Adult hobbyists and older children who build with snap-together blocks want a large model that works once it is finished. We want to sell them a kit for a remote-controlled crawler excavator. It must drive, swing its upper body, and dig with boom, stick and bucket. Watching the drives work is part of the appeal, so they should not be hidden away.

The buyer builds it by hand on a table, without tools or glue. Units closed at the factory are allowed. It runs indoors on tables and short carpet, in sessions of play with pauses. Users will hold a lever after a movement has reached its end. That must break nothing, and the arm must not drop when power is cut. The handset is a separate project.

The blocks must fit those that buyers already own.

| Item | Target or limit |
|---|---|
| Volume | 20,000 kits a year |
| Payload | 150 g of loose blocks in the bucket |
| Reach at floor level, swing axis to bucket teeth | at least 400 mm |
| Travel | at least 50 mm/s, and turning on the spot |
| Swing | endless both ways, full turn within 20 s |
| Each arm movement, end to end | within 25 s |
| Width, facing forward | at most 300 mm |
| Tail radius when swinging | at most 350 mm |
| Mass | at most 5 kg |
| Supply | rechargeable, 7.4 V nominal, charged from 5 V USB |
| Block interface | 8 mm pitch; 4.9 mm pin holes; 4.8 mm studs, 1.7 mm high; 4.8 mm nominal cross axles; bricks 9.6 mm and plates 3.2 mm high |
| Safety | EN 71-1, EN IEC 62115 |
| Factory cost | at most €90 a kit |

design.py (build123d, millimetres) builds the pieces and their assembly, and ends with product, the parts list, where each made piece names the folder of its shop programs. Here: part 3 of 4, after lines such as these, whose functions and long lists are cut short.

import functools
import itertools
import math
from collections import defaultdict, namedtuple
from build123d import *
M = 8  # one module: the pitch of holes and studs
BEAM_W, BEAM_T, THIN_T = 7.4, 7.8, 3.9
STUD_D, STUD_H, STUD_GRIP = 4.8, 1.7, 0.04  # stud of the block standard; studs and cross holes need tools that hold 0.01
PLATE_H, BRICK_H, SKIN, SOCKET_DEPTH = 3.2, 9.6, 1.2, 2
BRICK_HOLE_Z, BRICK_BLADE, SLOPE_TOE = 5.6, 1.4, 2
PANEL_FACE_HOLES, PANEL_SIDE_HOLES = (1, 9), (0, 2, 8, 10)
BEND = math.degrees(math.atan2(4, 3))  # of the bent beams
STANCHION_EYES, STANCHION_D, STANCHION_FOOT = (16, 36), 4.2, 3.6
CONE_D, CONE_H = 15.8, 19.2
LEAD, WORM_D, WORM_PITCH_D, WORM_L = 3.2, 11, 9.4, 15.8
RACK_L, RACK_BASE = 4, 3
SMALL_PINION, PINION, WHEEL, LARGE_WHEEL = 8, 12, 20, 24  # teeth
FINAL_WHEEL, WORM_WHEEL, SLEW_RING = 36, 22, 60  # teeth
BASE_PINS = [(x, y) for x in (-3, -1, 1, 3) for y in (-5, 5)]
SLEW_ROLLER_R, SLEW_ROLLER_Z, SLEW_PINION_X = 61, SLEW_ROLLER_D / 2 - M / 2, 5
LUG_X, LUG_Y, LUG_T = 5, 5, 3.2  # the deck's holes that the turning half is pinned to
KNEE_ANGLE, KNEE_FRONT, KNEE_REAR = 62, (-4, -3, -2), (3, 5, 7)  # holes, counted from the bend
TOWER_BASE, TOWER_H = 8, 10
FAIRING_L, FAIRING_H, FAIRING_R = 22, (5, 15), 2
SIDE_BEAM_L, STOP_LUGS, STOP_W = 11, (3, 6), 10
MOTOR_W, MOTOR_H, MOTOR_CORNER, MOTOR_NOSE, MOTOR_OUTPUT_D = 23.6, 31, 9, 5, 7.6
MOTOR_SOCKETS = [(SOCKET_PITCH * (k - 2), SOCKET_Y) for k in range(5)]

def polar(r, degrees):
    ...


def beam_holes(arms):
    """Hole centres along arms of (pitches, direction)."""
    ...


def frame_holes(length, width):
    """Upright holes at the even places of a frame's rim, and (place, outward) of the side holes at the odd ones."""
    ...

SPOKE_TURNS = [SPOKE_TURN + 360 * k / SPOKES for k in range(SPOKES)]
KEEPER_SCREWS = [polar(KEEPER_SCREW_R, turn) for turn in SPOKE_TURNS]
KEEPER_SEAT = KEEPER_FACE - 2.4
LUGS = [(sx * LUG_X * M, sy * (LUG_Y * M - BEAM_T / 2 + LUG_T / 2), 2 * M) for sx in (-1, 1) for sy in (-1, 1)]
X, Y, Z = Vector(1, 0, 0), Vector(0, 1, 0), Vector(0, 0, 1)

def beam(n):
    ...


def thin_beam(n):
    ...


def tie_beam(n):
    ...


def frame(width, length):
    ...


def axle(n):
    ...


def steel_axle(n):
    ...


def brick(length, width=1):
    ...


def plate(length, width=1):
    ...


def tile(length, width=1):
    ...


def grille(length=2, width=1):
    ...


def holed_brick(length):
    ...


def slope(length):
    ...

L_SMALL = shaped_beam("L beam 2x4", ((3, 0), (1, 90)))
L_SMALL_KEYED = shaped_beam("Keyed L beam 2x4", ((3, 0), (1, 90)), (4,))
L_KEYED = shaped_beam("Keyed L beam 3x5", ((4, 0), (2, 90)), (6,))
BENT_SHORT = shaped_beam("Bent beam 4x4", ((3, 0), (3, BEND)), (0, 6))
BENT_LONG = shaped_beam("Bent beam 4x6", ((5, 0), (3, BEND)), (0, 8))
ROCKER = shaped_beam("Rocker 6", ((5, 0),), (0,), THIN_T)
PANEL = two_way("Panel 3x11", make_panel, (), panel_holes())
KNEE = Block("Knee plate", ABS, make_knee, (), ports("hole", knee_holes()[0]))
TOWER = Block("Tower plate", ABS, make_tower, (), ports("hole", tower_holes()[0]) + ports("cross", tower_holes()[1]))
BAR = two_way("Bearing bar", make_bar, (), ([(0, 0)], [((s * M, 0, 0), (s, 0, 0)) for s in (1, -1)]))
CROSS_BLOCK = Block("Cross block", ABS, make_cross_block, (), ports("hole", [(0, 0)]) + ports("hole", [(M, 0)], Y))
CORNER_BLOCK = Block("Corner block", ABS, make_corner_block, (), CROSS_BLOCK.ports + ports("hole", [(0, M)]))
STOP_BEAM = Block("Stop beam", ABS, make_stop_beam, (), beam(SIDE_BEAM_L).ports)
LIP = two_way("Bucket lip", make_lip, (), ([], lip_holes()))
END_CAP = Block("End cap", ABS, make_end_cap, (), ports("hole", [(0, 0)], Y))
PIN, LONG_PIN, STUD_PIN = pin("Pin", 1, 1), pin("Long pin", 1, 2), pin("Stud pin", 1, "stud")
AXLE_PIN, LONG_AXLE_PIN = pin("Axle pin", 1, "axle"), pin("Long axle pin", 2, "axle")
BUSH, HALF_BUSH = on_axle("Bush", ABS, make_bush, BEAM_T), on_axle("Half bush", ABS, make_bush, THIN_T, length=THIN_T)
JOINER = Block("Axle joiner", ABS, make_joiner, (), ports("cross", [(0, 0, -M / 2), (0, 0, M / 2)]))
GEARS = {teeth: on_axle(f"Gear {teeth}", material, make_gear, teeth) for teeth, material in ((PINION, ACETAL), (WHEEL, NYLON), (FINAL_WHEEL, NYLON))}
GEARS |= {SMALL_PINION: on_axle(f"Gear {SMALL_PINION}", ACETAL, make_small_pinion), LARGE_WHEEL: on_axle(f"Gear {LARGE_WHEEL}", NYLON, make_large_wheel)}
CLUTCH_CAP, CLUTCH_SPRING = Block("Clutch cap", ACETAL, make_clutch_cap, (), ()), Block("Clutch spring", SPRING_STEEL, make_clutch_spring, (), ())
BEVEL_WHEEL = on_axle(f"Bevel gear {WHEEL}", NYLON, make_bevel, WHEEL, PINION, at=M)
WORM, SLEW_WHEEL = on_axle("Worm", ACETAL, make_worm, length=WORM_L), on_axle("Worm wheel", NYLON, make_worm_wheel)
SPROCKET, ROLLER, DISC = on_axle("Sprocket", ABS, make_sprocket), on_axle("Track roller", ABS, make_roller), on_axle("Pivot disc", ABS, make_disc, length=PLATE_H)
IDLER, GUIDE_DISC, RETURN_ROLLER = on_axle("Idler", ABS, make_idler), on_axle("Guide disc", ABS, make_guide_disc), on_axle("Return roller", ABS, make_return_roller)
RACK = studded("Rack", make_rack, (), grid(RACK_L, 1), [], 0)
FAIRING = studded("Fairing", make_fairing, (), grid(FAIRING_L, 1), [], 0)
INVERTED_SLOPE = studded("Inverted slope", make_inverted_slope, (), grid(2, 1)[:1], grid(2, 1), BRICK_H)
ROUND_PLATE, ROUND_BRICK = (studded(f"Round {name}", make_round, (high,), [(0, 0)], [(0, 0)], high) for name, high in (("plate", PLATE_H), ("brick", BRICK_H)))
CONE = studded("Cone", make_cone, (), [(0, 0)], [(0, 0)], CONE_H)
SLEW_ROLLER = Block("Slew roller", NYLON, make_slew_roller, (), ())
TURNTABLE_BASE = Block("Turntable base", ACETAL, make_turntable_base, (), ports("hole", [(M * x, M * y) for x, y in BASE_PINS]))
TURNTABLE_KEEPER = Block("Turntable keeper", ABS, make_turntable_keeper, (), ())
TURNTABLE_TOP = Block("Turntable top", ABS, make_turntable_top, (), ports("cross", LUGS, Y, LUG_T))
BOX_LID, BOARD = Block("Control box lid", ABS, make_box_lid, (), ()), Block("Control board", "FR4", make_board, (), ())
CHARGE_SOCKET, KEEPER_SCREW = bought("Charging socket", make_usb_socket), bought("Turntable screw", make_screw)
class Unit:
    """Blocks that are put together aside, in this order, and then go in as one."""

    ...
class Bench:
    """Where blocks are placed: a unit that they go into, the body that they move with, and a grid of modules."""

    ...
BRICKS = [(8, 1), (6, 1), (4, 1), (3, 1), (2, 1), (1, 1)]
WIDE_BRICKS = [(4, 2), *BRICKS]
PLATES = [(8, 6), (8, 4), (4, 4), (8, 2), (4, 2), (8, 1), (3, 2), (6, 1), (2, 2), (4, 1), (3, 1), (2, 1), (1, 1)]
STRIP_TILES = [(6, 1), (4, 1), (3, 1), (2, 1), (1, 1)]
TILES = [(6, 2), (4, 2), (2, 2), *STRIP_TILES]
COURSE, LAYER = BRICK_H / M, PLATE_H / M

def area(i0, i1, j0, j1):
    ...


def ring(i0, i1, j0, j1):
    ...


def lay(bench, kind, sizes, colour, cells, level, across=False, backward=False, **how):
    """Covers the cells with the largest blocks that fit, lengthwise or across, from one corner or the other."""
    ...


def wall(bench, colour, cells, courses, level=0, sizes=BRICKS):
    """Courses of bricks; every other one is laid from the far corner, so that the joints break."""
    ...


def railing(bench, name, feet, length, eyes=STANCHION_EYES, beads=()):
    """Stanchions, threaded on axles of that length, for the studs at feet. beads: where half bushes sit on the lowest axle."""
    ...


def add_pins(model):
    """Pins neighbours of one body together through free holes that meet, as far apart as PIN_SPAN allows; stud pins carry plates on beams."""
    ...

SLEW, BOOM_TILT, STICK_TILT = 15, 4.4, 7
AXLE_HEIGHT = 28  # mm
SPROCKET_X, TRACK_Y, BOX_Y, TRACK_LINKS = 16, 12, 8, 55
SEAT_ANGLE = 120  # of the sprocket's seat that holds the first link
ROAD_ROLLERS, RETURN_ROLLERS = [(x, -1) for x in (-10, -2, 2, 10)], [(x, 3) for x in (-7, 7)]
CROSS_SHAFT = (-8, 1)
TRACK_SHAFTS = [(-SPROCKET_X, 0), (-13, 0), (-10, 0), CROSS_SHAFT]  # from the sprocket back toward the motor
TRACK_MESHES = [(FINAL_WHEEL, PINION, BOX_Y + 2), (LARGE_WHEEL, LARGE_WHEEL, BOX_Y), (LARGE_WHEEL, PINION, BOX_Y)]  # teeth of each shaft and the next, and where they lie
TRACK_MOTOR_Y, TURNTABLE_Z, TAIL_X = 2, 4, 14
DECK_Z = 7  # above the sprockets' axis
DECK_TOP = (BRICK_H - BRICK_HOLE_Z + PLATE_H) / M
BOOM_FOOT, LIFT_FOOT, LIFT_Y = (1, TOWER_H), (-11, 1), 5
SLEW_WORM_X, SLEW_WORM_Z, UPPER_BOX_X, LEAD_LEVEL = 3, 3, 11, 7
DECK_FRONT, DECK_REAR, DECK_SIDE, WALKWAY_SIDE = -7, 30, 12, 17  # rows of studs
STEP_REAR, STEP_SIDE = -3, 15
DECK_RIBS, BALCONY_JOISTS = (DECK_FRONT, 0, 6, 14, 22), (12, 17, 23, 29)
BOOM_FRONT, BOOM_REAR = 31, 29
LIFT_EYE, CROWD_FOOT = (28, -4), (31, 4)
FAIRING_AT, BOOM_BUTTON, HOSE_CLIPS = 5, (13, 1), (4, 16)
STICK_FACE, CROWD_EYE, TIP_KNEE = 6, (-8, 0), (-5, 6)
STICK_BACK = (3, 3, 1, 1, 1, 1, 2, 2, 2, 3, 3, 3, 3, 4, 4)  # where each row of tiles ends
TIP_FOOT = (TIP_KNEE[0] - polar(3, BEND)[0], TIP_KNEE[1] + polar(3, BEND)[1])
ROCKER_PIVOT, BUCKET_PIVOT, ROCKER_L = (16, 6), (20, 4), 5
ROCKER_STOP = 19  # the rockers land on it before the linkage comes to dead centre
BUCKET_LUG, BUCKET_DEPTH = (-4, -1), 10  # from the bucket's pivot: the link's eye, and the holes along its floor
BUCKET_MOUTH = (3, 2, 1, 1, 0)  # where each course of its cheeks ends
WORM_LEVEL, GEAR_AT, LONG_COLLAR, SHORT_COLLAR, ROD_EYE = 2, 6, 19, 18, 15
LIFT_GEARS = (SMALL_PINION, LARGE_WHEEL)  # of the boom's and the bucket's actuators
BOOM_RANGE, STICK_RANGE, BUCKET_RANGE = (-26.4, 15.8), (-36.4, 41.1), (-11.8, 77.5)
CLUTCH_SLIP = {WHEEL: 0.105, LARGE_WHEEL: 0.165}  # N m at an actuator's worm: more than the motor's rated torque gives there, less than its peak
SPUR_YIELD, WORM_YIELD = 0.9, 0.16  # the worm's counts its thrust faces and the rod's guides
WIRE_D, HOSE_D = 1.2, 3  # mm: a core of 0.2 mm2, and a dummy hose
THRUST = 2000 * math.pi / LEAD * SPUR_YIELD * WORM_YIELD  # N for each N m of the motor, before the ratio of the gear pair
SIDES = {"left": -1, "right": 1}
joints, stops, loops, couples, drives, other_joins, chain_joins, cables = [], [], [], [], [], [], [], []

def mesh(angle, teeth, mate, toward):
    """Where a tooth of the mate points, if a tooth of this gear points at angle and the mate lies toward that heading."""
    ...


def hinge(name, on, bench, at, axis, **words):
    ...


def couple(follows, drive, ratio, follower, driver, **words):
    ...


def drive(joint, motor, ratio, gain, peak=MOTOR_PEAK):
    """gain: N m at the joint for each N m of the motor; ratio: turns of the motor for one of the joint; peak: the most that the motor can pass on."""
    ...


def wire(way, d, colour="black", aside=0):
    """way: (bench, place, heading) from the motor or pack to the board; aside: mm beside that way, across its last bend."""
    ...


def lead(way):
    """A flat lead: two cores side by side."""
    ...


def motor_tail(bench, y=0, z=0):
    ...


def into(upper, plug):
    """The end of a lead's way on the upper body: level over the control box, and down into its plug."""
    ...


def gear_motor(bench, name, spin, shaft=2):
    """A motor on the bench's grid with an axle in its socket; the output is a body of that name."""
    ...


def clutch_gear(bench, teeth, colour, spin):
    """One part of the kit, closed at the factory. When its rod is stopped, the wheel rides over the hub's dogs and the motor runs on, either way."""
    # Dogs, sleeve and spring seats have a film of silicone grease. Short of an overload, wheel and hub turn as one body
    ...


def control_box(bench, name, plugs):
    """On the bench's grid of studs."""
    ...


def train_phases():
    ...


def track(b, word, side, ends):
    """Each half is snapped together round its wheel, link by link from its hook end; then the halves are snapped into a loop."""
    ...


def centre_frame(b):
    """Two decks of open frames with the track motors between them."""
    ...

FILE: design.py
def lower_box(b, tails):
    """It hangs on the frame's tail with its lid to the rear, where a hand reaches the switch and the charging socket."""
    face = b.grid((TAIL_X + 0.5, 0, 2), -Y, X)
    for x, y in frame_holes(11, 5)[0]:
        face.put(STUD_PIN, "grey", (x / M - 5, y / M - 2, 0), way=Z)
    lay(face, plate, PLATES, "dark grey", area(-5, 5, -2, 2), 0)
    plugs = control_box(face.grid((0, 0, LAYER)), "lower box", (3, 1))
    for (side, start), plug in zip(tails.items(), plugs):
        y, (x, end, z) = side * TRACK_MOTOR_Y, b.plane.to_local_coords(plug[0].point(plug[1])) / M
        rise = [(b, (7.7, y, CROSS_SHAFT[1]), X), (b, (9, y, 2.3), Z), (b, (9, y, 3.7), Z), (b, (10.3, y, 5), X)]
        lead([start, *rise, (b, (TAIL_X, end, 5), X), (b, (x, end, 5), X), (b, (x + (5 - z) / 2, end, (5 + z) / 2), -Z), plug])

def track_side(b, word, side, motor):
    """Box beam, gear train, track frame and wheels of one side, layer by layer outward."""
    out, phases, (shaft_x, shaft_z) = Y * side, train_phases(), CROSS_SHAFT

    def flat(block, colour, x, y, z, along=X, **how):
        return b.put(block, colour, (x, side * y, z), along, Y, **({"way": out} | how))

    def box_wall(y, colour):
        for z in (-1, 1, 0, 2):
            for x, n in ((-2, 5), (3, 15), (-17, 15)):
                flat(beam(n), colour, x, y, z)

    post = b.aside(f"{word} shaft post")
    post.put(frame(5, 11), "black", (shaft_x, side * 6, 3), X, Y)
    for x in (shaft_x, shaft_x + 2):  # from the post's foot and the lower frame through the side frame into the box wall
        post.put(LONG_PIN, "black", (x, side * 5.5, -1), X, out, way=-out)
    for y in (5, 4):
        post.put(beam(5), "black", (shaft_x, side * y, -1), Z, Y)
    flat(frame(5, 11), "black", TAIL_X - 10, 6, 3)
    box_wall(BOX_Y - 1, "dark grey")

    # The cross shaft and the spur gears in the box beam; the last pair lies outside it, within the track
    names, gears = [f"{word} track", f"{word} idler gear 1", f"{word} idler gear 2", f"{word} cross shaft"], {}
    bevel = b.put(BEVEL_WHEEL, "tan", (shaft_x, side * TRACK_MOTOR_Y, shaft_z), X, out, spin=side * phases[-1], body=names[-1], way=-X)

    def on_shaft(k, block, colour, y):
        return flat(block, colour, TRACK_SHAFTS[k][0], y, TRACK_SHAFTS[k][1], spin=phases[k], body=names[k])

    def gear_pair(k):
        teeth, mate, y = TRACK_MESHES[k]
        driven = on_shaft(k, GEARS[teeth], "dark grey", y) if (k, y) not in gears else gears[k, y]
        gears[k + 1, y] = on_shaft(k + 1, GEARS[mate], "dark grey", y)
        couple(names[k + 1], names[k], -teeth / mate, gears[k + 1, y], driven)

    for k, (block, y) in enumerate(((steel_axle(10), TRACK_Y - 1), (steel_axle(4), BOX_Y + 0.5), (axle(3), BOX_Y), (axle(9), BOX_Y - 3))):
        on_shaft(k, block, "black", y)
        hinge(names[k], b.body, b, (TRACK_SHAFTS[k][0], side * BOX_Y, TRACK_SHAFTS[k][1]), Y)
    on_shaft(0, BUSH, "grey", BOX_Y)
    gear_pair(1)
    gear_pair(2)
    couple(f"{word} track motor", names[-1], side * WHEEL / PINION, motor[2], bevel)
    ratio = math.prod(teeth / mate for teeth, mate, _ in TRACK_MESHES) * WHEEL / PINION
    drive(names[0], motor[:2], ratio, ratio * SPUR_YIELD ** (len(TRACK_MESHES) + 1))
    for x in (-5, -3, -1, 1, 3, 5, 11, 15):
        for z in range(-1, 3):
            b.put(LONG_PIN, "blue", (x, side * (BOX_Y - 0.5), z), X, out, way=out)
        flat(beam(4), "dark grey", x, BOX_Y, -1, Z)
    for end in (-1, 1):
        b.put(END_CAP, "grey", (end * 17, side * BOX_Y, 2), -Z, X * end, way=out)
    box_wall(BOX_Y + 1, "dark grey")
    gear_pair(0)

    # The track frame and its wheels
    def track_rails(y):
        for x in (-11, 1):
            flat(beam(11), "black", x, y, -1)
        for x, n in ((-13, 13), (1, 13)) if y < TRACK_Y else ((-SPROCKET_X, 15), (2, 15)):
            flat(beam(n), "black", x, y, 2)
        flat(beam(15), "black", -7, y, 3)

    def track_posts(y):
        for x in (-5, 5):
            flat(beam(5), "black", x, y, -1, Z)

    track_rails(TRACK_Y - 2)
    track_posts(TRACK_Y - 1)
    for x, z in ((-6, -1), (6, -1), (-10, 2), (10, 2), (0, 3)):
        b.put(BAR, "black", (x, side * TRACK_Y, z), Y, X, way=out)
    guides = []  # a flanged wheel on each side of the links' hooks: the inner ones go on before the track, the outer ones after it
    for k, (x, z) in enumerate(ROAD_ROLLERS + RETURN_ROLLERS):
        name = f"{word} roller {k + 1}"
        wheel = b.aside(name, name, way=out)
        wheel.put(axle(5), "grey", (x, side * TRACK_Y, z), X, Y)
        wheel.put(BUSH, "grey", (x, side * TRACK_Y, z), X, Y, way=Y)
        if (x, z) in ROAD_ROLLERS:
            guides.append((ROLLER, "dark grey", x, z, 0, name))
        for dy in (-1,) if (x, z) in ROAD_ROLLERS else (-1, 1):
            wheel.put(ROLLER if (x, z) in ROAD_ROLLERS else RETURN_ROLLER, "dark grey", (x, side * (TRACK_Y + dy), z), X, out * dy)
        hinge(name, b.body, b, (x, side * TRACK_Y, z), Y)
    ends = {names[0]: -SPROCKET_X, f"{word} idler": SPROCKET_X}
    flat(axle(10), "black", SPROCKET_X, TRACK_Y - 1, 0, spin=-SEAT_ANGLE, body=f"{word} idler")
    flat(BUSH, "grey", SPROCKET_X, TRACK_Y - 2, 0, spin=-SEAT_ANGLE, body=f"{word} idler")
    hinge(f"{word} idler", b.body, b, (SPROCKET_X, side * TRACK_Y, 0), Y)
    for name, x in ends.items():
        b.put(GUIDE_DISC, "brown", (x, side * (TRACK_Y - 1), 0), X, -out, spin=side * SEAT_ANGLE, body=name, way=out)
        guides.append((GUIDE_DISC, "brown", x, 0, -side * SEAT_ANGLE, name))
    track(b.aside(f"{word} track loop", way=out), word, side, ends)
    for block, colour, x, z, spin, name in guides:
        b.put(block, colour, (x, side * (TRACK_Y + 1), z), X, out, spin=spin, body=name, way=out)
    track_posts(TRACK_Y + 1)
    track_rails(TRACK_Y + 2)
    for x in (-SPROCKET_X, 2):
        flat(beam(15), "black", x, TRACK_Y + 2, 0)

    # Grey panels, with their tie beams and stripe tiles
    ties = [(x, z) for x in (-8, -4, 4, 8) for z in (0, 2)]
    for k, start in enumerate((-SPROCKET_X - 1, -5, SPROCKET_X - 9)):
        cover = b.aside(f"{word} cover {k + 1}", way=out)
        cover.put(PANEL, "grey", (start, side * (TRACK_Y + 3), 1), X, out)
        for x, z in ties:
            if x - start in PANEL_FACE_HOLES:
                cover.put(LONG_AXLE_PIN, "grey", (x, side * (TRACK_Y + 3.5), z), X, out, way=out)
    for x in (-SPROCKET_X + 1, 1):
        flat(beam(15), "grey", x, TRACK_Y + 3, -1)
    for x in (-14.5, 14.5):
        b.put(tile(2), "white", (x, side * (TRACK_Y + 3.5), -1), X, out)
    for x, z in ties:
        if x in (-8, 4):
            flat(tie_beam(5), "light grey", x, TRACK_Y + 3.75, z)
    for x, z in ties:
        flat(HALF_BUSH, "light grey", x, TRACK_Y + 4.25, z)
    b.put(AXLE_PIN, "grey", (1, side * (TRACK_Y + 3.5), -1), X, out, way=out)
    flat(BUSH, "black", 1, TRACK_Y + 4, -1)
    for name, x in ends.items():
        flat(HALF_BUSH, "light grey", x, TRACK_Y + 3.75, 0, spin=-SEAT_ANGLE, body=name)


def turntable(b, upper):
    """One part of the kit: rollers, base and keeper go under the turning half, and six screws close it."""
    for x, y in BASE_PINS:
        b.put(PIN, "black", (x, y, TURNTABLE_Z - 0.5), Y)
    t = b.aside("turntable")
    top = Bench(t.unit, upper.body, upper.plane).grid((0, 0, TURNTABLE_Z + 1 - DECK_Z))
    top.put(TURNTABLE_TOP, "black", (0, 0, 0))
    for k, turn in enumerate(SPOKE_TURNS):
        out, name = Vector(polar(1, turn)), f"slew roller {k + 1}"
        at = (out * SLEW_ROLLER_R + Z * SLEW_ROLLER_Z) / M
        top.put(SLEW_ROLLER, "light grey", at, Z, out, way=-Z, body=name)
        hinge(name, upper.body, top, at, out)
    ring_gear = t.put(TURNTABLE_BASE, "dark grey", (0, 0, TURNTABLE_Z), way=-Z)
    top.put(TURNTABLE_KEEPER, "black", (0, 0, -1), way=-Z)
    for at in KEEPER_SCREWS:
        top.put(KEEPER_SCREW, None, Vector(*at, KEEPER_SEAT - M) / M, X, -Z, way=-Z)
    return ring_gear


# ---------------------------------------------------------------- Upper body


def deck(b, ring_gear):
    """Holed bricks round a spine of open frames, between two layers of plates; the slew drive and the control box stand on it."""
    d = b.aside("deck", way=Z)
    studs, low = d.grid((0.5, 0, DECK_TOP)), -LAYER - COURSE
    floor = area(DECK_FRONT, DECK_REAR, -DECK_SIDE, DECK_SIDE) | area(DECK_FRONT, STEP_REAR, DECK_SIDE, STEP_SIDE)
    walkway, balcony = area(DECK_FRONT - 1, 9, 1 - WALKWAY_SIDE, -DECK_SIDE - 1), area(10, DECK_REAR + 2, -WALKWAY_SIDE, -DECK_SIDE - 1)
    skirt, towers = area(-5, 9, -WALKWAY_SIDE, -WALKWAY_SIDE), area(-8, 1, -4, -4) | area(-8, 1, 4, 4)
    outriggers = area(-5, 9, -WALKWAY_SIDE, 7 - WALKWAY_SIDE)
    step = area(DECK_FRONT, STEP_REAR, STEP_SIDE - 7, STEP_SIDE)
    keel = area(6, DECK_REAR, -8, -1) | area(6, DECK_REAR, 1, 8)
    at_lugs = lambda far: {(i, side * j) for i in (-LUG_X - 1, -LUG_X, LUG_X - 1, LUG_X) for j in range(LUG_Y, far + 1) for side in SIDES.values()}
    well = area(-LUG_X - 1, LUG_X, 1 - LUG_Y, LUG_Y - 1) | at_lugs(LUG_Y)
    shoulders = area(STEP_REAR + 1, LUG_X, LUG_Y + 1, DECK_SIDE - 1) | area(DECK_FRONT + 1, STEP_REAR, LUG_Y + 1, LUG_Y + 2) | area(DECK_FRONT, LUG_X, -LIFT_Y - 4, -LUG_Y - 1)
    lay(studs, plate, PLATES, "black", outriggers | step | keel, low - LAYER, across=True)
    lay(studs, plate, PLATES, "black", shoulders, low - LAYER)
    lay(studs, plate, PLATES, "black", (floor | walkway) - well - area(6, DECK_REAR, -8, 8) - outriggers - step - shoulders, low - LAYER)
    spine = d.aside("spine", way=Z)
    rails = spine.grid((0.5, 0, DECK_TOP))
    spine.put(frame(5, 11), "black", (-5, -2, 0))
    for x in (7, 19):
        spine.put(frame(5, 11), "black", (x, -2, 0))
    held = set()
    for word, side in SIDES.items():
        spine.put(L_SMALL_KEYED, "black", (LIFT_FOOT[0] + 3, side * (LIFT_Y - 3), 0), -X, y=Z)
        for first, n in ((-10, 16), (6, 16), (22, 8)):
            rails.put(holed_brick(n), "black", (first + (n - 1) / 2, side * 3, low), way=Y * side)
        spine.put(TOWER, "white", (BOOM_FOOT[0] - TOWER_BASE, side * 4, 0), X, y=Z)
        spine.put(beam(15), "black", (2, side * 4, 0), X, Y)
        held |= area(-10, 29, side * 3, side * 3) | area(1, 16, side * 4, side * 4) | area(-10, 5, side * (LIFT_Y + 4), side * (LIFT_Y + 4))
    for word, side in SIDES.items():
        bracket = d.aside(f"{word} bracket", way=Z)
        bracket.grid((0.5, 0, DECK_TOP)).put(holed_brick(16), "black", (-2.5, side * (LIFT_Y + 4), low))
        bracket.put(L_SMALL_KEYED, "black", (LIFT_FOOT[0] + 3, side * (LIFT_Y + 3), 0), -X, y=Z)
    for side in SIDES.values():
        studs.put(brick(4), "black", (0, side * (LUG_Y + 1.5), low), Y)
        held |= {(0, side * j) for j in range(LUG_Y, LUG_Y + 4)}
    for i in BALCONY_JOISTS:
        studs.put(brick(8), "light grey", (i, 3.5 - WALKWAY_SIDE, low), Y)
        held |= area(i, i, -WALKWAY_SIDE, 7 - WALKWAY_SIDE)
    ribs = {(i, j) for i, j in floor if abs(j) > 3 and (i in DECK_RIBS or abs(j) in (LIFT_Y, DECK_SIDE, STEP_SIDE)) or i == DECK_REAR}
    ribs |= area(DECK_FRONT, DECK_FRONT, -2, 2) | area(DECK_FRONT, 5, 7, 7) | area(1, 5, -7, -7) | walkway - area(DECK_FRONT, 8, 2 - WALKWAY_SIDE, -DECK_SIDE - 2)
    wall(studs, "black", ribs - held - towers - at_lugs(LUG_Y + 3), [0], low)
    wall(studs, "grey", skirt, [0], low, BRICKS[-1:])
    wall(studs, "light grey", {(i, j) for i, j in balcony if j == -WALKWAY_SIDE} - held, [0], low)
    lay(studs, plate, PLATES, "light grey", balcony, -LAYER)
    lay(studs, tile, STRIP_TILES, "light grey", skirt, -LAYER)

    # The slew drive lies in a frame that is pinned to the spine
    phase = mesh(0, SLEW_RING, WHEEL, SLEW) - SLEW
    d.put(beam(5), "black", (SLEW_PINION_X, -2, 1), Y, way=Z)
    d.put(beam(3), "black", (SLEW_PINION_X, -1, 2), Y)
    for side in SIDES.values():
        d.put(beam(3), "black", (-1, 2 * side, 1), way=Z)
        for x in (-1, 1, SLEW_PINION_X):
            d.put(LONG_PIN, "blue", (x, 2 * side, 1.5), X, -Z, way=Z)
        d.put(beam(7), "black", (-1, 2 * side, 2))
    shaft = lambda block, colour, z, **how: d.put(block, colour, (SLEW_PINION_X, 0, z), spin=phase, body="slew pinion", **how)
    shaft(steel_axle(6), None, 0.5)
    shaft(BUSH, "grey", -1, way=-Z)
    pinion = shaft(GEARS[WHEEL], "black", -2, way=-Z)
    hinge("slew pinion", b.body, d, (SLEW_PINION_X, 0, 0), Z)

    # The deck is set on the turntable, four axles go through the lugs into its beams, and its top plates close it
    for x, y, _ in LUGS:
        out = Y * math.copysign(1, y)
        b.put(axle(3), "grey", X * (x / M) + out * LUG_Y, X, Y, path=[out * 1.5, Z * (TOWER_H + 2)])
    top = b.grid((0.5, 0, DECK_TOP))
    lay(top, plate, PLATES, "black", step, -LAYER, across=True)
    lay(top, plate, PLATES, "black", (floor | walkway) - step - towers - area(DECK_FRONT, 5, -2, 2), -LAYER, across=True, backward=True)
    wheel = b.put(SLEW_WHEEL, "dark grey", (SLEW_PINION_X, 0, SLEW_WORM_Z), spin=phase, body="slew pinion")
    unit, spin = b.aside("slew drive", way=Z), -WORM_WHEEL * phase
    unit.put(frame(5, 11), "black", (SLEW_WORM_X - 5, -2, SLEW_WORM_Z))
    unit.put(beam(5), "black", (SLEW_WORM_X - 2, 3, SLEW_WORM_Z), X, Y)
    threaded = ((WORM, 0), (HALF_BUSH, 1.25), (HALF_BUSH, -1.25))
    worm = [unit.put(block, "light grey", (SLEW_WORM_X, y, SLEW_WORM_Z), X, -Y, spin=spin, body="slew motor", way=Z) for block, y in threaded][0]
    tail = unit.grid((SLEW_WORM_X, 4 + MOTOR_NOSE, SLEW_WORM_Z), -Y, -X)
    _, motor = gear_motor(tail, "slew motor", spin, 7)
    couple("slew pinion", "slew", SLEW_RING / WHEEL, pinion, ring_gear)
    couple("slew motor", "slew pinion", -WORM_WHEEL, worm, wheel)
    ratio = SLEW_RING / WHEEL * WORM_WHEEL
    drive("slew", motor, ratio, ratio * SPUR_YIELD * WORM_YIELD)
    *plugs, last = control_box(top.grid((UPPER_BOX_X, 0, 0), -Y), "upper box", range(len(MOTOR_SOCKETS))[::-1])
    round_tail = [(d, (SLEW_WORM_X, y, SLEW_WORM_Z + rise), heading) for y, rise, heading in ((9.4, 0, Y), (10.7, 1.3, Z), (9.4, 2.6, -Y))]
    lead([motor_tail(tail), *round_tail, (d, (4.5, 4, LEAD_LEVEL - 0.6), X / 2 - Y), *into(d, last)])
    return plugs


def cab(b):
    i0, i1, j0, j1 = DECK_FRONT, 2, -DECK_SIDE, 5 - DECK_SIDE
    posts = {(i0, j0), (i0, j1)}
    wall(b, "black", ring(i0, i1, j0, j1), range(3))
    wall(b, "tan", area(-2, 1, j0 + 2, j1 - 2), range(3), sizes=WIDE_BRICKS)
    wall(b, "tan", area(1, 1, j0 + 2, j1 - 2), range(3, 7))
    for j in (j0 + 1, j1 - 1):
        for course in range(4):
            b.put(ROUND_BRICK, "black", (i0 + 2, j, course * COURSE))
    wall(b, "grey", posts, range(3, 9))
    wall(b, "black", area(i1, i1, j0, j1) | area(i1 - 1, i1, j0, j0) | area(i1 - 3, i1, j1, j1), range(3, 9))
    wall(b, "dark grey", area(i1 - 4, i1 - 2, j0, j0), range(3, 5))
    lay(b, tile, STRIP_TILES, "black", area(i0, i0, j0 + 1, j1 - 1) | area(i0 + 1, i1 - 5, j0, j0), 3 * COURSE)
    for i, j in sorted(posts):
        for k, (block, colour) in enumerate(((plate(1), "grey"), (plate(1), "grey"), (ROUND_PLATE, "red"))):
            b.put(block, colour, (i, j, 9 * COURSE + k * LAYER))
    roof = b.aside("cab roof")
    lay(roof, plate, PLATES, "black", area(i0, i1, j0, j1), 10 * COURSE)
    lay(roof, plate, PLATES, "black", area(i0, i1, j0, j1), 10 * COURSE + LAYER, backward=True)
    lay(roof, plate, PLATES, "black", area(i0 + 2, i1, j0, j1), 10 * COURSE + 2 * LAYER)
    lay(roof, tile, STRIP_TILES, "black", area(i0, i0 + 1, j0, j1), 10 * COURSE + 2 * LAYER, across=True)
    lay(roof, tile, STRIP_TILES, "black", area(i0 + 2, i1, j0, j1), 10 * COURSE + 3 * LAYER)
    roof.put(holed_brick(8), "black", (i0 + 4.5, j0, 9 * COURSE))
    wall(roof, "black", ring(i0, i1, j0, j1) - area(i0, i0, j0, j1) - area(i0 + 1, i0 + 8, j0, j0), [9])
    wall(roof, "grey", area(i0, i0, j0 + 1, j1 - 1), [9])


def house(b, cells, walls, courses, holed=(), bare=frozenset(), window=((), 0)):
    """White walls with a tiled roof. holed: (cells, course) of the holed bricks in them; window: (cells, courses) left open from the deck up."""
    for course in range(courses):
        own = [row for row, c in holed if c == course]
        for row in own:
            first, last = Vector(*min(row), course * COURSE), Vector(*max(row), course * COURSE)
            b.put(holed_brick(len(row)), "white", (first + last) / 2, (last - first).normalized(), way=Z)
        wall(b, "white", walls.difference(*own, window[0] if course < window[1] else ()), [course])
    lay(b, plate, PLATES, "white", cells, courses * COURSE, across=True)
    lay(b, tile, TILES, "white", cells - bare, courses * COURSE + LAYER)
    return courses * COURSE + LAYER


def superstructure(upper):
    b = upper.grid((0.5, 0, DECK_TOP))
    hole = lambda course: course * COURSE + BRICK_HOLE_Z / M
    cab(b)

    # The low house behind the cab, with its tiled side cover
    feet = [(i, -5) for i in (4, 9, 13)]
    roof = house(b, area(3, 14, -DECK_SIDE, -5), ring(3, 14, -DECK_SIDE, -5) - area(5, 8, -5, -5), 7, [(area(*ends, -DECK_SIDE, -DECK_SIDE), c) for ends in ((4, 11), (12, 13)) for c in (1, 6)], set(feet))
    railing(b, "low house", [(i, j, roof) for i, j in feet], 10, STANCHION_EYES[1:])
    side = b.grid((0.5, -DECK_SIDE - 0.5, hole(1)), X, -Y)
    lay(side, plate, PLATES, "white", area(4, 11, -1, 6), 0, across=True)
    lay(side, tile, TILES, "white", area(4, 11, -1, 4), LAYER)
    lay(side, tile, [(2, 1)], "white", area(4, 11, 5, 6), LAYER, across=True)

    # The house on the right with a window beside the slew motor, its step and its ladder
    feet = [(-2, j) for j in (5, 8, 11)]
    roof = house(b, area(-2, 14, 5, DECK_SIDE), ring(-2, 14, 5, DECK_SIDE) - area(1, 6, 5, 5), 9, bare=set(feet), window=(area(1, 4, DECK_SIDE, DECK_SIDE), 3))
    railing(b, "right house", [(i, j, roof) for i, j in feet], 8, STANCHION_EYES[1:])
    step, post = (DECK_FRONT, STEP_REAR, 9, STEP_SIDE), area(DECK_FRONT, DECK_FRONT, STEP_SIDE - 2, STEP_SIDE - 1)
    roof = house(b, area(*step), ring(*step), 6, [(area(DECK_FRONT, DECK_FRONT + 3, STEP_SIDE, STEP_SIDE), c) for c in (0, 5)], post)
    wall(b, "black", post, range(3), roof)
    for i in (DECK_FRONT + 0.5, DECK_FRONT + 2.5):
        b.put(beam(7), "black", (i, STEP_SIDE + 1, hole(0)), Z, Y)

    # The engine house, with air cleaner, exhaust and ladder beams
    i0, ladder = 15, (15, 21)
    cleaner, feet, caps = area(21, 26, -10, 5), [(i0, j) for j in (-4, 0, 4)], [(i0, -DECK_SIDE), (i0, 1 - DECK_SIDE), (17, -DECK_SIDE)]
    partitions = area(i0, DECK_REAR, -4, -4) | area(i0, DECK_REAR, 4, 4)
    holed = [(area(i, i + 1, -DECK_SIDE, -DECK_SIDE), c) for i in ladder for c in (1, 6)] + [(area(i0, i0, -DECK_SIDE, 3 - DECK_SIDE), 8)]
    roof = house(b, area(i0, DECK_REAR, -DECK_SIDE, DECK_SIDE), ring(i0, DECK_REAR, -DECK_SIDE, DECK_SIDE) | partitions, 11, holed, cleaner | {*feet, *caps})
    for k, (i, shift) in enumerate(zip(ladder, (1, -1))):
        stile = b.aside(f"ladder stile {k + 1}", way=-Y)
        stile.put(beam(13), "black", (i + 0.5 + shift, -DECK_SIDE - 1, hole(1)), Z, X)
        for c in (1, 6):
            stile.put(CROSS_BLOCK, "black", (i + 0.5, -DECK_SIDE - 1, hole(c)), Z, Y)
    for i, j in feet + caps:
        b.put(ROUND_BRICK if (i, j) in feet else ROUND_PLATE, "black", (i, j, roof))
    railing(b, "engine house", [(i, j, roof + COURSE) for i, j in feet], 10, STANCHION_EYES[1:])
    wall(b, "black", ring(21, 26, -10, 5), range(2), roof)
    top = roof + 2 * COURSE
    lay(b, plate, PLATES, "black", cleaner, top, across=True)
    lay(b, plate, PLATES, "black", area(22, 25, -9, 2), top + LAYER, across=True)
    lay(b, tile, STRIP_TILES, "black", cleaner - area(22, 25, -9, 2), top + LAYER, across=True)
    level = top + 2 * LAYER
    for block, high in ((ROUND_PLATE, LAYER), (CONE, CONE_H / M), (ROUND_BRICK, COURSE), (ROUND_PLATE, LAYER)):
        b.put(block, "black", (22, -5, level))
        level += high
    b.put(slope(2), "black", (22.5, -5, level), -X)

    # Walkway and balcony
    edge, front, back = 1 - WALKWAY_SIDE, DECK_FRONT - 1, DECK_REAR + 2
    lay(b, grille, [(2, 1)], "black", area(DECK_FRONT + 1, 1, edge + 1, -DECK_SIDE - 2), 0)
    railing(b, "walkway", [(i, edge, 0) for i in (front + 1, -2, 3, 8)], 16)
    railing(b, "walkway end", [(front, j, 0) for j in (edge, -DECK_SIDE - 1)], 4, beads=(0.75, 2.25))
    wall(b, "light grey", area(10, back, -WALKWAY_SIDE, -WALKWAY_SIDE) | area(back, back, -WALKWAY_SIDE, -DECK_SIDE - 1), [0])
    railing(b, "front balcony", [(i, -WALKWAY_SIDE, COURSE) for i in (10, 15, 21)], 12)
    railing(b, "rear balcony", [(i, -WALKWAY_SIDE, COURSE) for i in (22, 27, 31)], 10)
    railing(b, "balcony end", [(back, j, COURSE) for j in (-WALKWAY_SIDE, -DECK_SIDE - 1)], 5)


# ---------------------------------------------------------------- The arm


def cladding(b, side, y, cells, tiles, x=X):
    """Plates on stud pins, and tiles on them; cells are (along x, along z) of the bench's grid. tiles: (cells, sizes, across)."""
    face = b.grid((0, side * y, 0), x, Y * side)
    flip = lambda some: {(i, -side * j) for i, j in some}
    for some in cells:
        lay(face, plate, PLATES[1:], "white", flip(some), 0)
    for some, sizes, across in tiles:
        lay(face, tile, sizes, "white", flip(some), LAYER, across)


def boom(b):
    """Two legs of beams and frames on a pair of knee plates, closed by panels and clad in tiles."""
    rear = b.grid((BOOM_FRONT, 0, 0), Vector(polar(1, -KNEE_ANGLE)[0], 0, polar(1, -KNEE_ANGLE)[1]), Vector(polar(1, 90 - KNEE_ANGLE)[0], 0, polar(1, 90 - KNEE_ANGLE)[1]))
    for side in SIDES.values():
        flat = lambda on, block, x, y, z, along=X, **how: on.put(block, "white", (x, side * y, z), along, Y, **how)
        if side < 0:
            for h in (-2, 2):
                for on, x in ((b, 5), (b, 16), (rear, 9)):
                    on.put(PANEL, "white", (x, 0, h), X, Z * (h / 2), way=Y)
        b.put(KNEE, "white", (BOOM_FRONT, side, 0), X, y=Z, way=Y * side)
        flat(rear, frame(5, 7), BOOM_REAR - 6, 1, 2, way=Y * side)
        for x, h, n in ((19, 2, 13), (4, 2, 15), (4, -2, 15), (19, -2, 5)):
            flat(b, beam(n), x, 2, h, way=Y * side)
        b.put(L_KEYED, "white", (LIFT_EYE[0] - 4, side * 2, -2), X, y=-Z, way=Y * side)
        for x in (3, 15):
            flat(rear, frame(5, 11), x, 2, 2, way=Y * side)
        flat(rear, beam(3), BOOM_REAR - 2, 2, -2)
        for x, n in ((0, 7), (8, 11), (20, 7)):
            flat(b, frame(5, n), x, 3, 2)
        b.put(L_KEYED, "white", (CROWD_FOOT[0] - 4, side * 3, 2), X, y=Z)
        b.put(beam(3), "white", (LIFT_EYE[0], side * 3, LIFT_EYE[1]), Z, Y)
        b.put(FAIRING, "white", (FAIRING_AT + (FAIRING_L - 1) / 2, side * 3, -2.5), X, -Z)
        for x in HOSE_CLIPS:
            rear.put(CROSS_BLOCK, "black", (x, side * 2, 3))
    for side in SIDES.values():
        cladding(rear, side, 2.5, [area(0, 23, -2, 1), area(0, 23, 2, 2)], [(area(0, 23, -2, 1), TILES[1:], True), (area(0, 23, 2, 2), STRIP_TILES, False)])
        cladding(b, side, 3.5, [area(2, 25, -2, 1), area(26, 29, -1, 2), area(8, 25, 2, 2)], [(area(2, 13, -2, 1) - {BOOM_BUTTON}, TILES[1:], True), (area(14, 25, -2, 1), TILES, False), (area(26, 29, -1, 1), STRIP_TILES, True), (area(8, 25, 2, 2), STRIP_TILES, False)])
        b.put(ROUND_PLATE, "white", (BOOM_BUTTON[0], side * (3.5 + LAYER), BOOM_BUTTON[1]), X, Y * side)
    return rear


def stick(b):
    """Beams and frames behind a red and a white panel, clad in tiles that step in toward the bucket."""
    b.put(PANEL, "red", (-5, 0, STICK_FACE))
    for x, z in ((6, STICK_FACE), (7, STICK_FACE), (10, 3), (4, 0)):
        b.put(BAR, "white", (x, 0, z), Y, X, way=X if x == 7 else Y)
    b.put(PANEL, "white", (8, 0, STICK_FACE), way=Y)
    for side in SIDES.values():
        out = Y * side
        flat = lambda block, x, y, z, along=X: b.put(block, "white", (x, side * y, z), along, Y, way=out)
        bent = lambda block, x, y, z, along, turn: b.put(block, "white", (x, side * y, z), along, y=turn, way=out)
        flat(beam(7), 13, 1, 3)
        bent(L_KEYED, 4, 1, 2, -X, -Z)
        flat(beam(9), -5, 1, 4)
        bent(L_SMALL, 9, 1, 3, -X, Z)
        for x, z in ((-5, 4), (-3, 4), (0, 4), (2, 4), (8, STICK_FACE), (10, STICK_FACE)):
            b.put(LONG_PIN, "blue", (x, side * 1.5, z), X, out, way=out)
        flat(beam(15), -5, 2, STICK_FACE)
        flat(beam(11), 10, 2, STICK_FACE)
        flat(frame(5, 7), 0, 2, 4)
        flat(beam(9), 7, 2, 3)
        bent(L_KEYED, BUCKET_PIVOT[0] - 4, 2, BUCKET_PIVOT[1] - 1, X, Z)
        slant = Vector(polar(1, BEND)[0], 0, polar(1, BEND)[1])
        bent(BENT_LONG, CROWD_EYE[0], 2, CROWD_EYE[1], slant, Vector(slant.Z, 0, -slant.X))
        bent(BENT_LONG, TIP_KNEE[0] + 5, 3, TIP_KNEE[1], -X, Z)
        flat(beam(9), -5, 3, 4)
        flat(beam(3), 1, 3, STICK_FACE)
        flat(frame(5, 7), 4, 3, STICK_FACE)
        for x in (11, 12):
            b.put(PIN, "black", (x, side * 2.5, 3), X, Y, way=out)
        bent(L_SMALL, 11, 3, STICK_FACE, -Z, X)
        flat(beam(7), 12, 3, STICK_FACE, Vector(slant.Z, 0, -slant.X))
        b.put(AXLE_PIN, "grey", (ROCKER_STOP, side * 2.5, STICK_FACE), X, out, way=out)
        b.put(HALF_BUSH, "white", (ROCKER_STOP, side * 2.75, STICK_FACE), X, Y, way=out)
    for z in (-1, 0, 1):
        b.put(BUSH, "white", (BUCKET_PIVOT[0], z, BUCKET_PIVOT[1] + 1), X, Y, way=X)
    b.put(axle(5), "grey", (BUCKET_PIVOT[0], 0, BUCKET_PIVOT[1] + 1), X, Y, way=Y)
    plates = [area(a, a + 1, 3, 5) for a in (-4, -2, 0, 2)] + [area(1, 3, 6, 6), area(4, 7, 3, 6), area(4, 7, 2, 2), area(8, 9, 2, 4), area(8, 15, 5, 6), area(10, 17, 4, 4)]
    patches = [area(-5, -2, 2, 5), area(-1, 0, 3, 5), area(16, 17, 4, 5)] + [area(a, a, inner, STICK_FACE) for a, inner in enumerate(STICK_BACK, 1)]
    for side in SIDES.values():
        cladding(b, side, 3.5, plates, [(patch, TILES[1:] if k < 3 else STRIP_TILES, k > 0) for k, patch in enumerate(patches)])


def bucket(b):
    """A shell of bricks with a brace of beams inside each cheek; the grid of studs has its row 0 at the top of the mouth, and its level 0 under the floor."""
    half, (lug, _) = 5, BUCKET_LUG
    s = b.grid((1.5, 0, -(BUCKET_DEPTH + LAYER + BRICK_HOLE_Z / M)))
    cheeks = lambda back, mouth: area(back, mouth, -half, -half) | area(back, mouth, half, half)
    lay(s, plate, PLATES, "black", area(-3, 4, -half, half), 0)
    edge = s.aside("bucket edge", way=Z)
    lip = edge.put(LIP, "black", (0, 0, LAYER))
    for j in (-half, half):
        edge.put(holed_brick(6), "black", (0.5, j, LAYER))
    wall(s, "black", area(-3, -3, -half, half), [0], LAYER)
    heel = area(-2, -1, 3 - half, half - 3)  # level with the lip, so that the load slides out over it
    for k in (1, 2):
        lay(s, plate, PLATES, "black", heel, k * LAYER, backward=k == 2)
    lay(s, tile, TILES, "black", heel, 3 * LAYER)
    for course, mouth in enumerate(BUCKET_MOUTH[:-1], 1):
        back, level = -2 - course, LAYER + course * COURSE
        if course < 4:
            for j in range(-half, half + 1):
                s.put(INVERTED_SLOPE, "black", (back - 0.5, j, level), -X)
        if BUCKET_MOUTH[course] < mouth:
            for j in (-half, half):
                s.put(slope(2), "black", (mouth - 0.5, j, level))
            mouth -= 2
        wall(s, "black", cheeks(back + 1, mouth) | area(back, back - (course < 4), -half, half), [course], LAYER)
    top, roof = level + COURSE, area(back, -3, -half, half)
    for k in range(2):
        lay(s, plate, PLATES, "black", roof | cheeks(back, 0), top + k * LAYER, across=True, backward=k == 1)
    top += 2 * LAYER
    lay(s, tile, TILES, "black", area(back + 2, -3, 1 - half, half - 1), top)
    for j in range(-half, half + 1):
        s.put(slope(2), "black", (back + 0.5, j, top), -X)
    wall(s, "black", cheeks(back + 2, 0), [0], top)
    for j in (-half, half):
        s.put(holed_brick(6), "black", (-2.5, j, top + COURSE))

    # Each brace joins the link's lug to the pivot, and ties the floor to the top
    for word, side in SIDES.items():
        out = Y * side
        brace = b.aside(f"{word} bucket brace", path=[-out, Z * 12])
        brace.put(L_KEYED, "black", (lug, 3 * side, -2), X, y=Z)
        for x, way in zip(range(lug, 0), (-out, out) * 2):
            brace.put(LONG_PIN, "black", Vector(x, 3 * side, -2) + way / 2, X, way, way=way)
        brace.put(beam(4), "black", (lug, 2 * side, -2), X, Y, way=-out)
        brace.put(L_SMALL, "black", (lug + 3, side, -2), -X, y=Z, way=-out)
        brace.put(beam(3), "black", (lug + 1, 4 * side, -2), X, Y, way=out)
        brace.put(beam(BUCKET_DEPTH + 1), "black", (0, 4 * side, 0), -Z, Y, way=out)
        for x, z in ((lug + 2, -2), (0, -2), (0, -BUCKET_DEPTH)):
            brace.put(PIN, "black", (x, (half - 0.5) * side, z), X, Y, way=out)
    return lip


def meet(a, ra, c, rc, normal):
    """The point at ra from a and rc from c, on the side to which normal turns."""
    d = (c - a).length
    along = (ra**2 - rc**2 + d**2) / (2 * d)
    return a + (c - a) * (along / d) + normal.cross(c - a).normalized() * math.sqrt(ra**2 - along**2)


def rod_reach(foot, eye):
    return math.sqrt((eye - foot).length ** 2 - M**2)

def actuator(parent, name, child, foot, eye, outward, collar, colour, last_eye=None, **how):
    """Motor, gear pair, slip clutch, worm and rack in a frame of beams that swings about the motor's tail.
    outward: the side on which the worm lies; last_eye: where the eye ends if the linkage stops before the rod does."""
    reach = rod_reach(foot, eye)
    line = (eye - foot).normalized()
    across = (outward - line * outward.dot(line)).normalized()
    along, up = (line * reach - across * M).normalized(), (across * reach + line * M).normalized()
    housing, rod, shaft, rotor = (f"{name} {part}" for part in ("actuator", "rod", "worm", "motor"))
    b = Bench(parent.aside(housing, **how).unit, housing, Plane(foot + up * M, x_dir=along, z_dir=up))
    front, end, hanging, standing = collar + 3, reach / M, name == "bucket", child == "boom"
    spin = 360 * ((collar + 1.5) * M - reach) / LEAD
    small, large = LIFT_GEARS if standing or hanging else (PINION, WHEEL)
    flat = lambda on, block, colour, x, y, z, way_along=X, **how: on.put(block, colour, (x, y, z), way_along, Y, **how)

    def guides(side):
        g = b.aside(f"{name} guides {side + 2}", way=Y * side)
        for x in (front, collar):
            post = flat(g, beam(4 if hanging else 5), "white", x, 2 * side, WORM_LEVEL, -Z)
            for z in (-1, 1) * (x == front):
                flat(g, beam(15), "white", front - 14, side, z)
        flat(g, beam(4), "white" if standing else "black", collar, 3 * side, 0)
        return post

    def stop_beam(side):
        """One lug serves the boom's rods; turned end for end, the other serves those of stick and bucket."""
        return b.put(STOP_BEAM, "white", (0 if standing else SIDE_BEAM_L - 1, 2 * side, -1), X if standing else -X, y=Z)

    guides(-1)
    for x in (collar, front):
        for z in (WORM_LEVEL,) if hanging else (WORM_LEVEL, -2):
            if (x, z) == (front, WORM_LEVEL):
                b.put(LONG_PIN, "blue", (x, -1.5, z), X, -Y, way=Y)
            b.put(BAR, "white", (x, 0, z), Y, X, way=Y)
    b.put(LONG_PIN, "blue", (front, 1.5, WORM_LEVEL), X, Y, way=Y)
    outer_stop = guides(1)
    stop_beam(-1)
    motor, pair = gear_motor(b, rotor, mesh(spin, large, small, 0))
    pinion = motor.put(GEARS[small], "black", (GEAR_AT, 0, 0), -Z, X, spin=mesh(spin, large, small, 0), body=rotor, way=X)
    inner_stop = stop_beam(1)

    # The rod: a holed brick with racks, between two rows of beams
    r = b.aside(rod, rod, way=X).grid((end - ROD_EYE, 0, 0))
    first, length, tail, fork = (2, 12, 0, 5) if hanging else (0, 16, -2, 3)
    r.put(holed_brick(length), colour, (first + length / 2, 0, -BRICK_HOLE_Z / M))
    for x in (ROD_EYE + 1 - fork, ROD_EYE + 2 - fork):
        r.put(LONG_PIN, "blue", (x, -0.5, 0), X, Y, way=-Y)
    for side in SIDES.values():
        flat(r, beam(ROD_EYE + 1 - fork - tail), colour, tail, side, 0)
        flat(r, beam(fork), colour, ROD_EYE + 1 - fork, side, 0)
    top = (BRICK_H - BRICK_HOLE_Z) / M
    lay(r.grid((first + 0.5, 0, top)), plate, PLATES, colour, area(0, length - 1, 0, 0), 0)
    racks = [r.put(RACK, "grey", (first + RACK_L * (k + 0.5), 0, top + LAYER)) for k in range(3)]
    for side in SIDES.values():
        stop = (end - ROD_EYE + tail, 1.5 * side, 0)
        b.put(AXLE_PIN, "grey", stop, X, Y * side, body=rod, way=Y * side)
        stop_bush = b.put(BUSH, "grey", Vector(stop) + Y * side / 2, X, Y, body=rod, way=Y * side)

    # Two axles under the rod's brick hold the rack up to the worm
    for x in (collar + 1, collar + 2):
        flat(b, axle(4), "black", x, 0, -1, way=Y)
    for side in SIDES.values():
        flat(b, tie_beam(2), "white", collar + 1, 1.75 * side, -1, way=Y * side)

    for side in SIDES.values():
        for x in (0, MOTOR_NOSE, 9, 10):
            b.put(LONG_PIN if x == MOTOR_NOSE else PIN, "black", (x, 1.5 * side, 1), X, Y * side, way=Y * side)
        flat(b, thin_beam(GEAR_AT), "black", 0, 1.75 * side, 1)
        flat(b, thin_beam(4), "white", GEAR_AT + 1, 1.75 * side, 1)
        flat(b, thin_beam(SIDE_BEAM_L), "white", 0, 2.25 * side, 1)
        b.put(PIN, "black", (MOTOR_NOSE - 1, 2.5 * side, 1), X, Y, way=Y * side)
        b.put(CORNER_BLOCK, "white", (MOTOR_NOSE - 1, 3 * side, 1), Z, y=X)
        b.put(CROSS_BLOCK, "white", (front, 3 * side, WORM_LEVEL), Z if standing else X, Y)
        for z in (-1, 1):
            b.put(AXLE_PIN, "grey", (8, 2.5 * side, z), X, Y * side, way=Y * side)
        flat(b, tie_beam(3), "white", 8, 2.75 * side, -1, Z, way=Y * side)
        for z in (-1, 1):
            b.put(HALF_BUSH, "grey", (8, 3.25 * side, z), X, Y, way=Y * side)
    lift = lambda forward: [(forward, 0, 0), (0, 0, 6)]
    for side in SIDES.values():
        b.put(PIN, "black", (MOTOR_NOSE - 0.5, 3 * side, WORM_LEVEL), Y, X, path=lift(1.1))
    b.put(beam(7), "white", (MOTOR_NOSE, -3, WORM_LEVEL), Y, X, path=lift(1.1))

    # The worm shaft
    turning = lambda on, block, colour, x, **how: on.put(block, colour, (x, 0, WORM_LEVEL), -Z, X, spin=spin, body=shaft, **how)
    clutch = b.aside(f"{name} clutch", shaft, way=Z).grid((GEAR_AT, 0, WORM_LEVEL), -Z, -X)
    wheel = clutch_gear(clutch, large, "dark grey" if large == LARGE_WHEEL else "black", -spin)
    turning(b, BUSH, "dark grey", GEAR_AT + 1, way=Z)
    for part, start, length, forward in (("stub", GEAR_AT - 1.5, 4, 3), ("shaft", GEAR_AT + 2.5, collar - GEAR_AT - 5, 1)):
        s = b.aside(f"{shaft} {part}", shaft, path=lift(forward))
        turning(s, axle(length), "black", start + length / 2)
        turning(s, JOINER, "light grey", start + length)
    worm = turning(b, WORM, "light grey", collar + 1.5, way=Z)
    turning(b, axle(6), "black", collar + 0.5, way=X)
    b.put(beam(7), "white", (front + 1, -3, WORM_LEVEL + 1), Y, X if standing else Z)

    hinge(housing, parent.body, b, (0, 0, -1), Y)
    lug = STOP_LUGS[1] if standing else SIDE_BEAM_L - 1 - STOP_LUGS[0]
    stroke = [round(x + M * (ROD_EYE - tail) - reach, 2) for x in (M * lug + (STOP_W + BEAM_W) / 2, M * collar - BEAM_W)]
    stops.append({"joint": rod, "at": stroke[0], "between": [stop_bush, inner_stop]})
    if last_eye is None:
        stops.append({"joint": rod, "at": stroke[1], "between": [stop_bush, outer_stop]})
    else:
        stroke[1] = round(rod_reach(foot, last_eye) - reach, 2)
    joints.append({"name": rod, "type": "slide", "on": housing, "moves": rod, "at": tuple(b.point((collar, 0, 0))), "axis": tuple(along), "range": stroke})
    hinge(shaft, housing, b, (collar, 0, WORM_LEVEL), X)
    loops.append({"between": [rod, child], "at": tuple(eye), "axis": tuple(b.plane.y_dir)})
    couple(shaft, rod, -360 / LEAD, worm, min(racks, key=lambda rack: math.dist(rack.origin, worm.origin)))  # the worm passes from rack to rack
    couple(rotor, shaft, -large / small, pinion, wheel)
    return b, pair, large / small, CLUTCH_SLIP[large]


def pivot(b, at, length, body, bushes=(), way=-Y, colour="black", kind=axle):
    """An axle across the arm. bushes: (block, y) on each side; those inside the outermost bearing are held in place while it is pushed through."""
    b.put(kind(length), colour, at, X, Y, body=body, way=way)
    for block, y in bushes:
        for side in SIDES.values():
            b.put(block, "light grey", Vector(at) + Y * (y * side), X, Y, body=body, way=Y * side)


def spacers(b, at, ys, body, **how):
    for y in ys:
        b.put(BUSH, "light grey", Vector(at) + Y * y, X, Y, body=body, **how)


def side_view(point):
    return Vector(point[0], 0, point[1])


def tilted(bench, at, degrees, body):
    """A grid whose x axis has risen by so many degrees."""
    return bench.grid(at, side_view(polar(1, degrees)), side_view(polar(1, degrees + 90)), body)


def lever(pivot_point, foot, eye):
    """The arm, in metres, at which an actuator works about a pivot."""
    return (eye - foot).normalized().cross(pivot_point - foot).length / 1000


def rod_drive(joint, unit, arm, rods=1):
    _, motor, ratio, slip = unit
    drive(joint, motor, 2000 * math.pi * arm / LEAD * ratio, rods * THRUST * ratio * arm, slip / ratio / SPUR_YIELD)


def build():
    model = Unit("excavator")
    ground = Bench(model, "undercarriage", Plane.XY.offset(AXLE_HEIGHT))
    upper = ground.grid((0, 0, DECK_Z), Vector(polar(1, SLEW)), body="slew")
    hinge("slew", ground.body, upper, (0, 0, TURNTABLE_Z + 1 - DECK_Z), Z)
    motors, tails = centre_frame(ground)
    for word, side in SIDES.items():
        track_side(ground, word, side, motors[word])
    lower_box(ground, tails)
    upper_plugs = deck(upper, turntable(ground, upper))

    # The links of the arm on their grids
    foot = side_view(BOOM_FOOT)
    nose = foot - side_view(polar(BOOM_FRONT, BOOM_TILT)) - side_view(polar(BOOM_REAR, BOOM_TILT - KNEE_ANGLE)) + side_view(polar(2, BOOM_TILT - KNEE_ANGLE + 90))
    on_boom, on_stick = tilted(upper, nose, BOOM_TILT, "boom"), upper.grid(nose, side_view(polar(1, -90 - STICK_TILT)), side_view(polar(1, 180 - STICK_TILT)), "stick")
    across = upper.plane.y_dir
    on_bucket = Bench(model, "bucket", Plane(on_stick.point(side_view(BUCKET_PIVOT)), x_dir=upper.plane.x_dir, z_dir=Z))
    lug, rocker_pivot, span = on_bucket.point(side_view(BUCKET_LUG)), on_stick.point(side_view(ROCKER_PIVOT)), math.dist((0, 0), beam_holes(BENT_SHORT.sizes[0])[-1])
    knuckle = meet(rocker_pivot, ROCKER_L * M, lug, span, across)
    on_rocker = Bench(model, "rocker", Plane(rocker_pivot, x_dir=knuckle - rocker_pivot, z_dir=(knuckle - rocker_pivot).cross(across)))
    shank = (lug - knuckle).rotate(Axis((0, 0, 0), across), BEND / 2)
    on_link = Bench(model, "link", Plane(knuckle, x_dir=shank, z_dir=shank.cross(across)))

    on_rear = boom(on_boom.aside("boom", way=Z))
    spacers(upper, foot, (-3, 3), "slew", way=X)
    pivot(upper, foot, 9, "slew")
    hinge("boom", "slew", upper, foot, Y, range=BOOM_RANGE)
    lift_foot, lift_eye, lifts = side_view(LIFT_FOOT), side_view(LIFT_EYE), []
    for word, side in SIDES.items():
        shift = across * (side * LIFT_Y * M)
        lifts.append(actuator(upper, f"{word} boom", "boom", upper.point(lift_foot) + shift, on_boom.point(lift_eye) + shift, -upper.plane.x_dir, SHORT_COLLAR, "light grey", path=[(-5, 0, 0), (0, side * 20, 0)]))
        pivot(upper, lift_foot + Y * (side * LIFT_Y), 7, "slew", way=Y * side)
    pivot(on_boom, lift_eye, 14, "boom", [(HALF_BUSH, LIFT_Y + 1.75)], kind=steel_axle)
    arm = lever(upper.point(foot), upper.point(lift_foot), on_boom.point(lift_eye))
    rod_drive("boom", lifts[0], arm, 2)

    stick(on_stick.aside("stick", way=Z))
    pivot(on_stick, (0, 0, 0), 14, "stick", [(BUSH, 4)])
    for side in SIDES.values():
        on_stick.put(DISC, "white", (0, side * (4.5 + LAYER / 2), 0), X, Y * side, way=Y * side)
        on_stick.put(BUSH, "light grey", (0, side * (5 + LAYER + STUD_H / M), 0), X, Y, way=Y * side)
    hinge("stick", "boom", on_boom, (0, 0, 0), -Y, range=STICK_RANGE)
    crowd_foot, crowd_eye = on_boom.point(side_view(CROWD_FOOT)), on_stick.point(side_view(CROWD_EYE))
    crowd = actuator(on_boom, "stick", "stick", crowd_foot, crowd_eye, Z, LONG_COLLAR, "dark grey", way=Z)
    pivot(on_boom, side_view(CROWD_FOOT), 7, "boom")
    slant = tilted(on_stick, side_view(CROWD_EYE), BEND, "stick")
    pivot(slant, (0, 0, 0), 5, "stick", colour="grey")
    arm = lever(on_stick.point((0, 0, 0)), crowd_foot, crowd_eye)
    rod_drive("stick", crowd, arm)

    tip_foot = on_stick.point(side_view(TIP_FOOT))
    curled = meet(rocker_pivot, ROCKER_L * M, tilted(on_bucket, (0, 0, 0), BUCKET_RANGE[1], "bucket").point(side_view(BUCKET_LUG)), span, across)
    tip = actuator(on_stick, "bucket", "link", tip_foot, knuckle, on_stick.plane.z_dir, LONG_COLLAR, "dark grey", curled, way=Z)
    pivot(tilted(on_stick, side_view(TIP_FOOT), -BEND, "stick"), (0, 0, 0), 7, "stick")
    scoop = on_bucket.aside("bucket", way=-Z)
    lip = bucket(scoop)
    on_bucket.put(axle(9), "black", (0, 0, 0), X, Y, way=-Y)
    hinge("bucket", "stick", on_bucket, (0, 0, 0), -Y, range=BUCKET_RANGE)
    on_link.put(BENT_SHORT, "dark grey", (0, 0, 0), X, y=Z, way=-Z)
    toe = tilted(on_link, side_view([c / M for c in beam_holes(BENT_SHORT.sizes[0])[-1]]), BEND, "link")
    spacers(toe, (0, 0, 0), (-2, 2), "link", way=-X)
    pivot(toe, (0, 0, 0), 5, "link", colour="grey")
    on_link.put(steel_axle(8), None, (0, 0, 0), X, Y, way=-Y)
    pivot(on_rocker, (0, 0, 0), 8, "rocker")
    for side in SIDES.values():
        on_link.put(BUSH, "dark grey", (0, 2 * side, 0), X, Y, way=Y * side)
        on_rocker.put(ROCKER, "dark grey", (0, 2.75 * side, 0), X, Y, way=Y * side)
        for bench in (on_link, on_rocker):
            bench.put(BUSH, "light grey", (0, 3.5 * side, 0), X, Y, way=Y * side)
    hinge("rocker", "stick", on_rocker, (0, 0, 0), Y)
    hinge("link", "bucket", on_bucket, side_view(BUCKET_LUG), Y)
    loops.append({"between": ["link", "rocker"], "at": tuple(knuckle), "axis": tuple(across)})
    arm = lever(rocker_pivot, tip_foot, knuckle) * lever(on_bucket.point((0, 0, 0)), knuckle, lug) / lever(rocker_pivot, knuckle, lug)
    rod_drive("bucket", tip, arm)

    superstructure(upper)

    # The arm's leads: those of the boom motors pass between the towers, the others run inside the boom
    for side, (housing, *_), plug in zip(SIDES.values(), lifts, upper_plugs[:2]):
        round_axle = [motor_tail(housing, z=0.4), (housing, (-1.4, 0, -1), -Z), (housing, (0, 0, -2.4), X)]
        lead([*round_axle, (upper, (-7.5, side * 4.5, 4.6), X - Y * side / 2), (upper, (-4, side * 2.4, 4.6), X), (upper, (4, side - 1.6, LEAD_LEVEL - 0.6), X), *into(upper, plug)])
    from_stick = [motor_tail(crowd[0], z=0.3), (on_boom, (BOOM_FRONT + 3.5, 0, 2), X / 2 - Z)]
    from_bucket = [motor_tail(tip[0], z=0.3), (tip[0], (-1.5, 0, -1.2), -Z), (on_stick, (-6.5, 0, 4.8), X - Z), (on_stick, (-3.5, 0, 3.5), X - Z / 2), (on_boom, (3, 0, 0.9), X), (on_boom, (BOOM_FRONT - 3, 0, 0), X)]
    for way, h, plug in zip((from_stick, from_bucket), (0.6, -0.4), upper_plugs[2:]):
        lead([*way, (on_rear, (6, 0, h), X), (on_rear, (BOOM_REAR, 0, h), X), (upper, (7.5, h / 2, LEAD_LEVEL + 3 + h), X - Z / 3), *into(upper, plug)])
    for side in SIDES.values():
        wire([(crowd[0], (LONG_COLLAR - 0.5, 3 * side, 0), -X), (crowd[0], (12, 4.2 * side, 0), -X), (crowd[0], (8, 4.6 * side, -1.4), -X - Z), (on_boom, (25, -3 * side, 2.4), X / 3 + Y * side / 2 - Z)], HOSE_D)
    add_pins(model)
    return model, scoop.unit.members, lip


# ================================================================ The product

FINISHES = {"white": "#f1f0ea", "black": "#18191b", "grey": "#8d9296", "light grey": "#b4b8bb", "dark grey": "#4f5458", "brown": "#5b3d26", "tan": "#c9b183", "red": "#cf4426", "blue": "#1f5fb4"}
OWN_FINISHES = {BOARD: "green plastic", CLUTCH_SPRING: "blackened steel"}
GEAR_MOTOR = "planetary gear motor, size L, 7.4 V 1.1 A stall, with thermal protector and lead"
STEEL_AXLE = "stainless steel cross axle for building blocks"  # where a stalled motor would twist or bend an acetal one
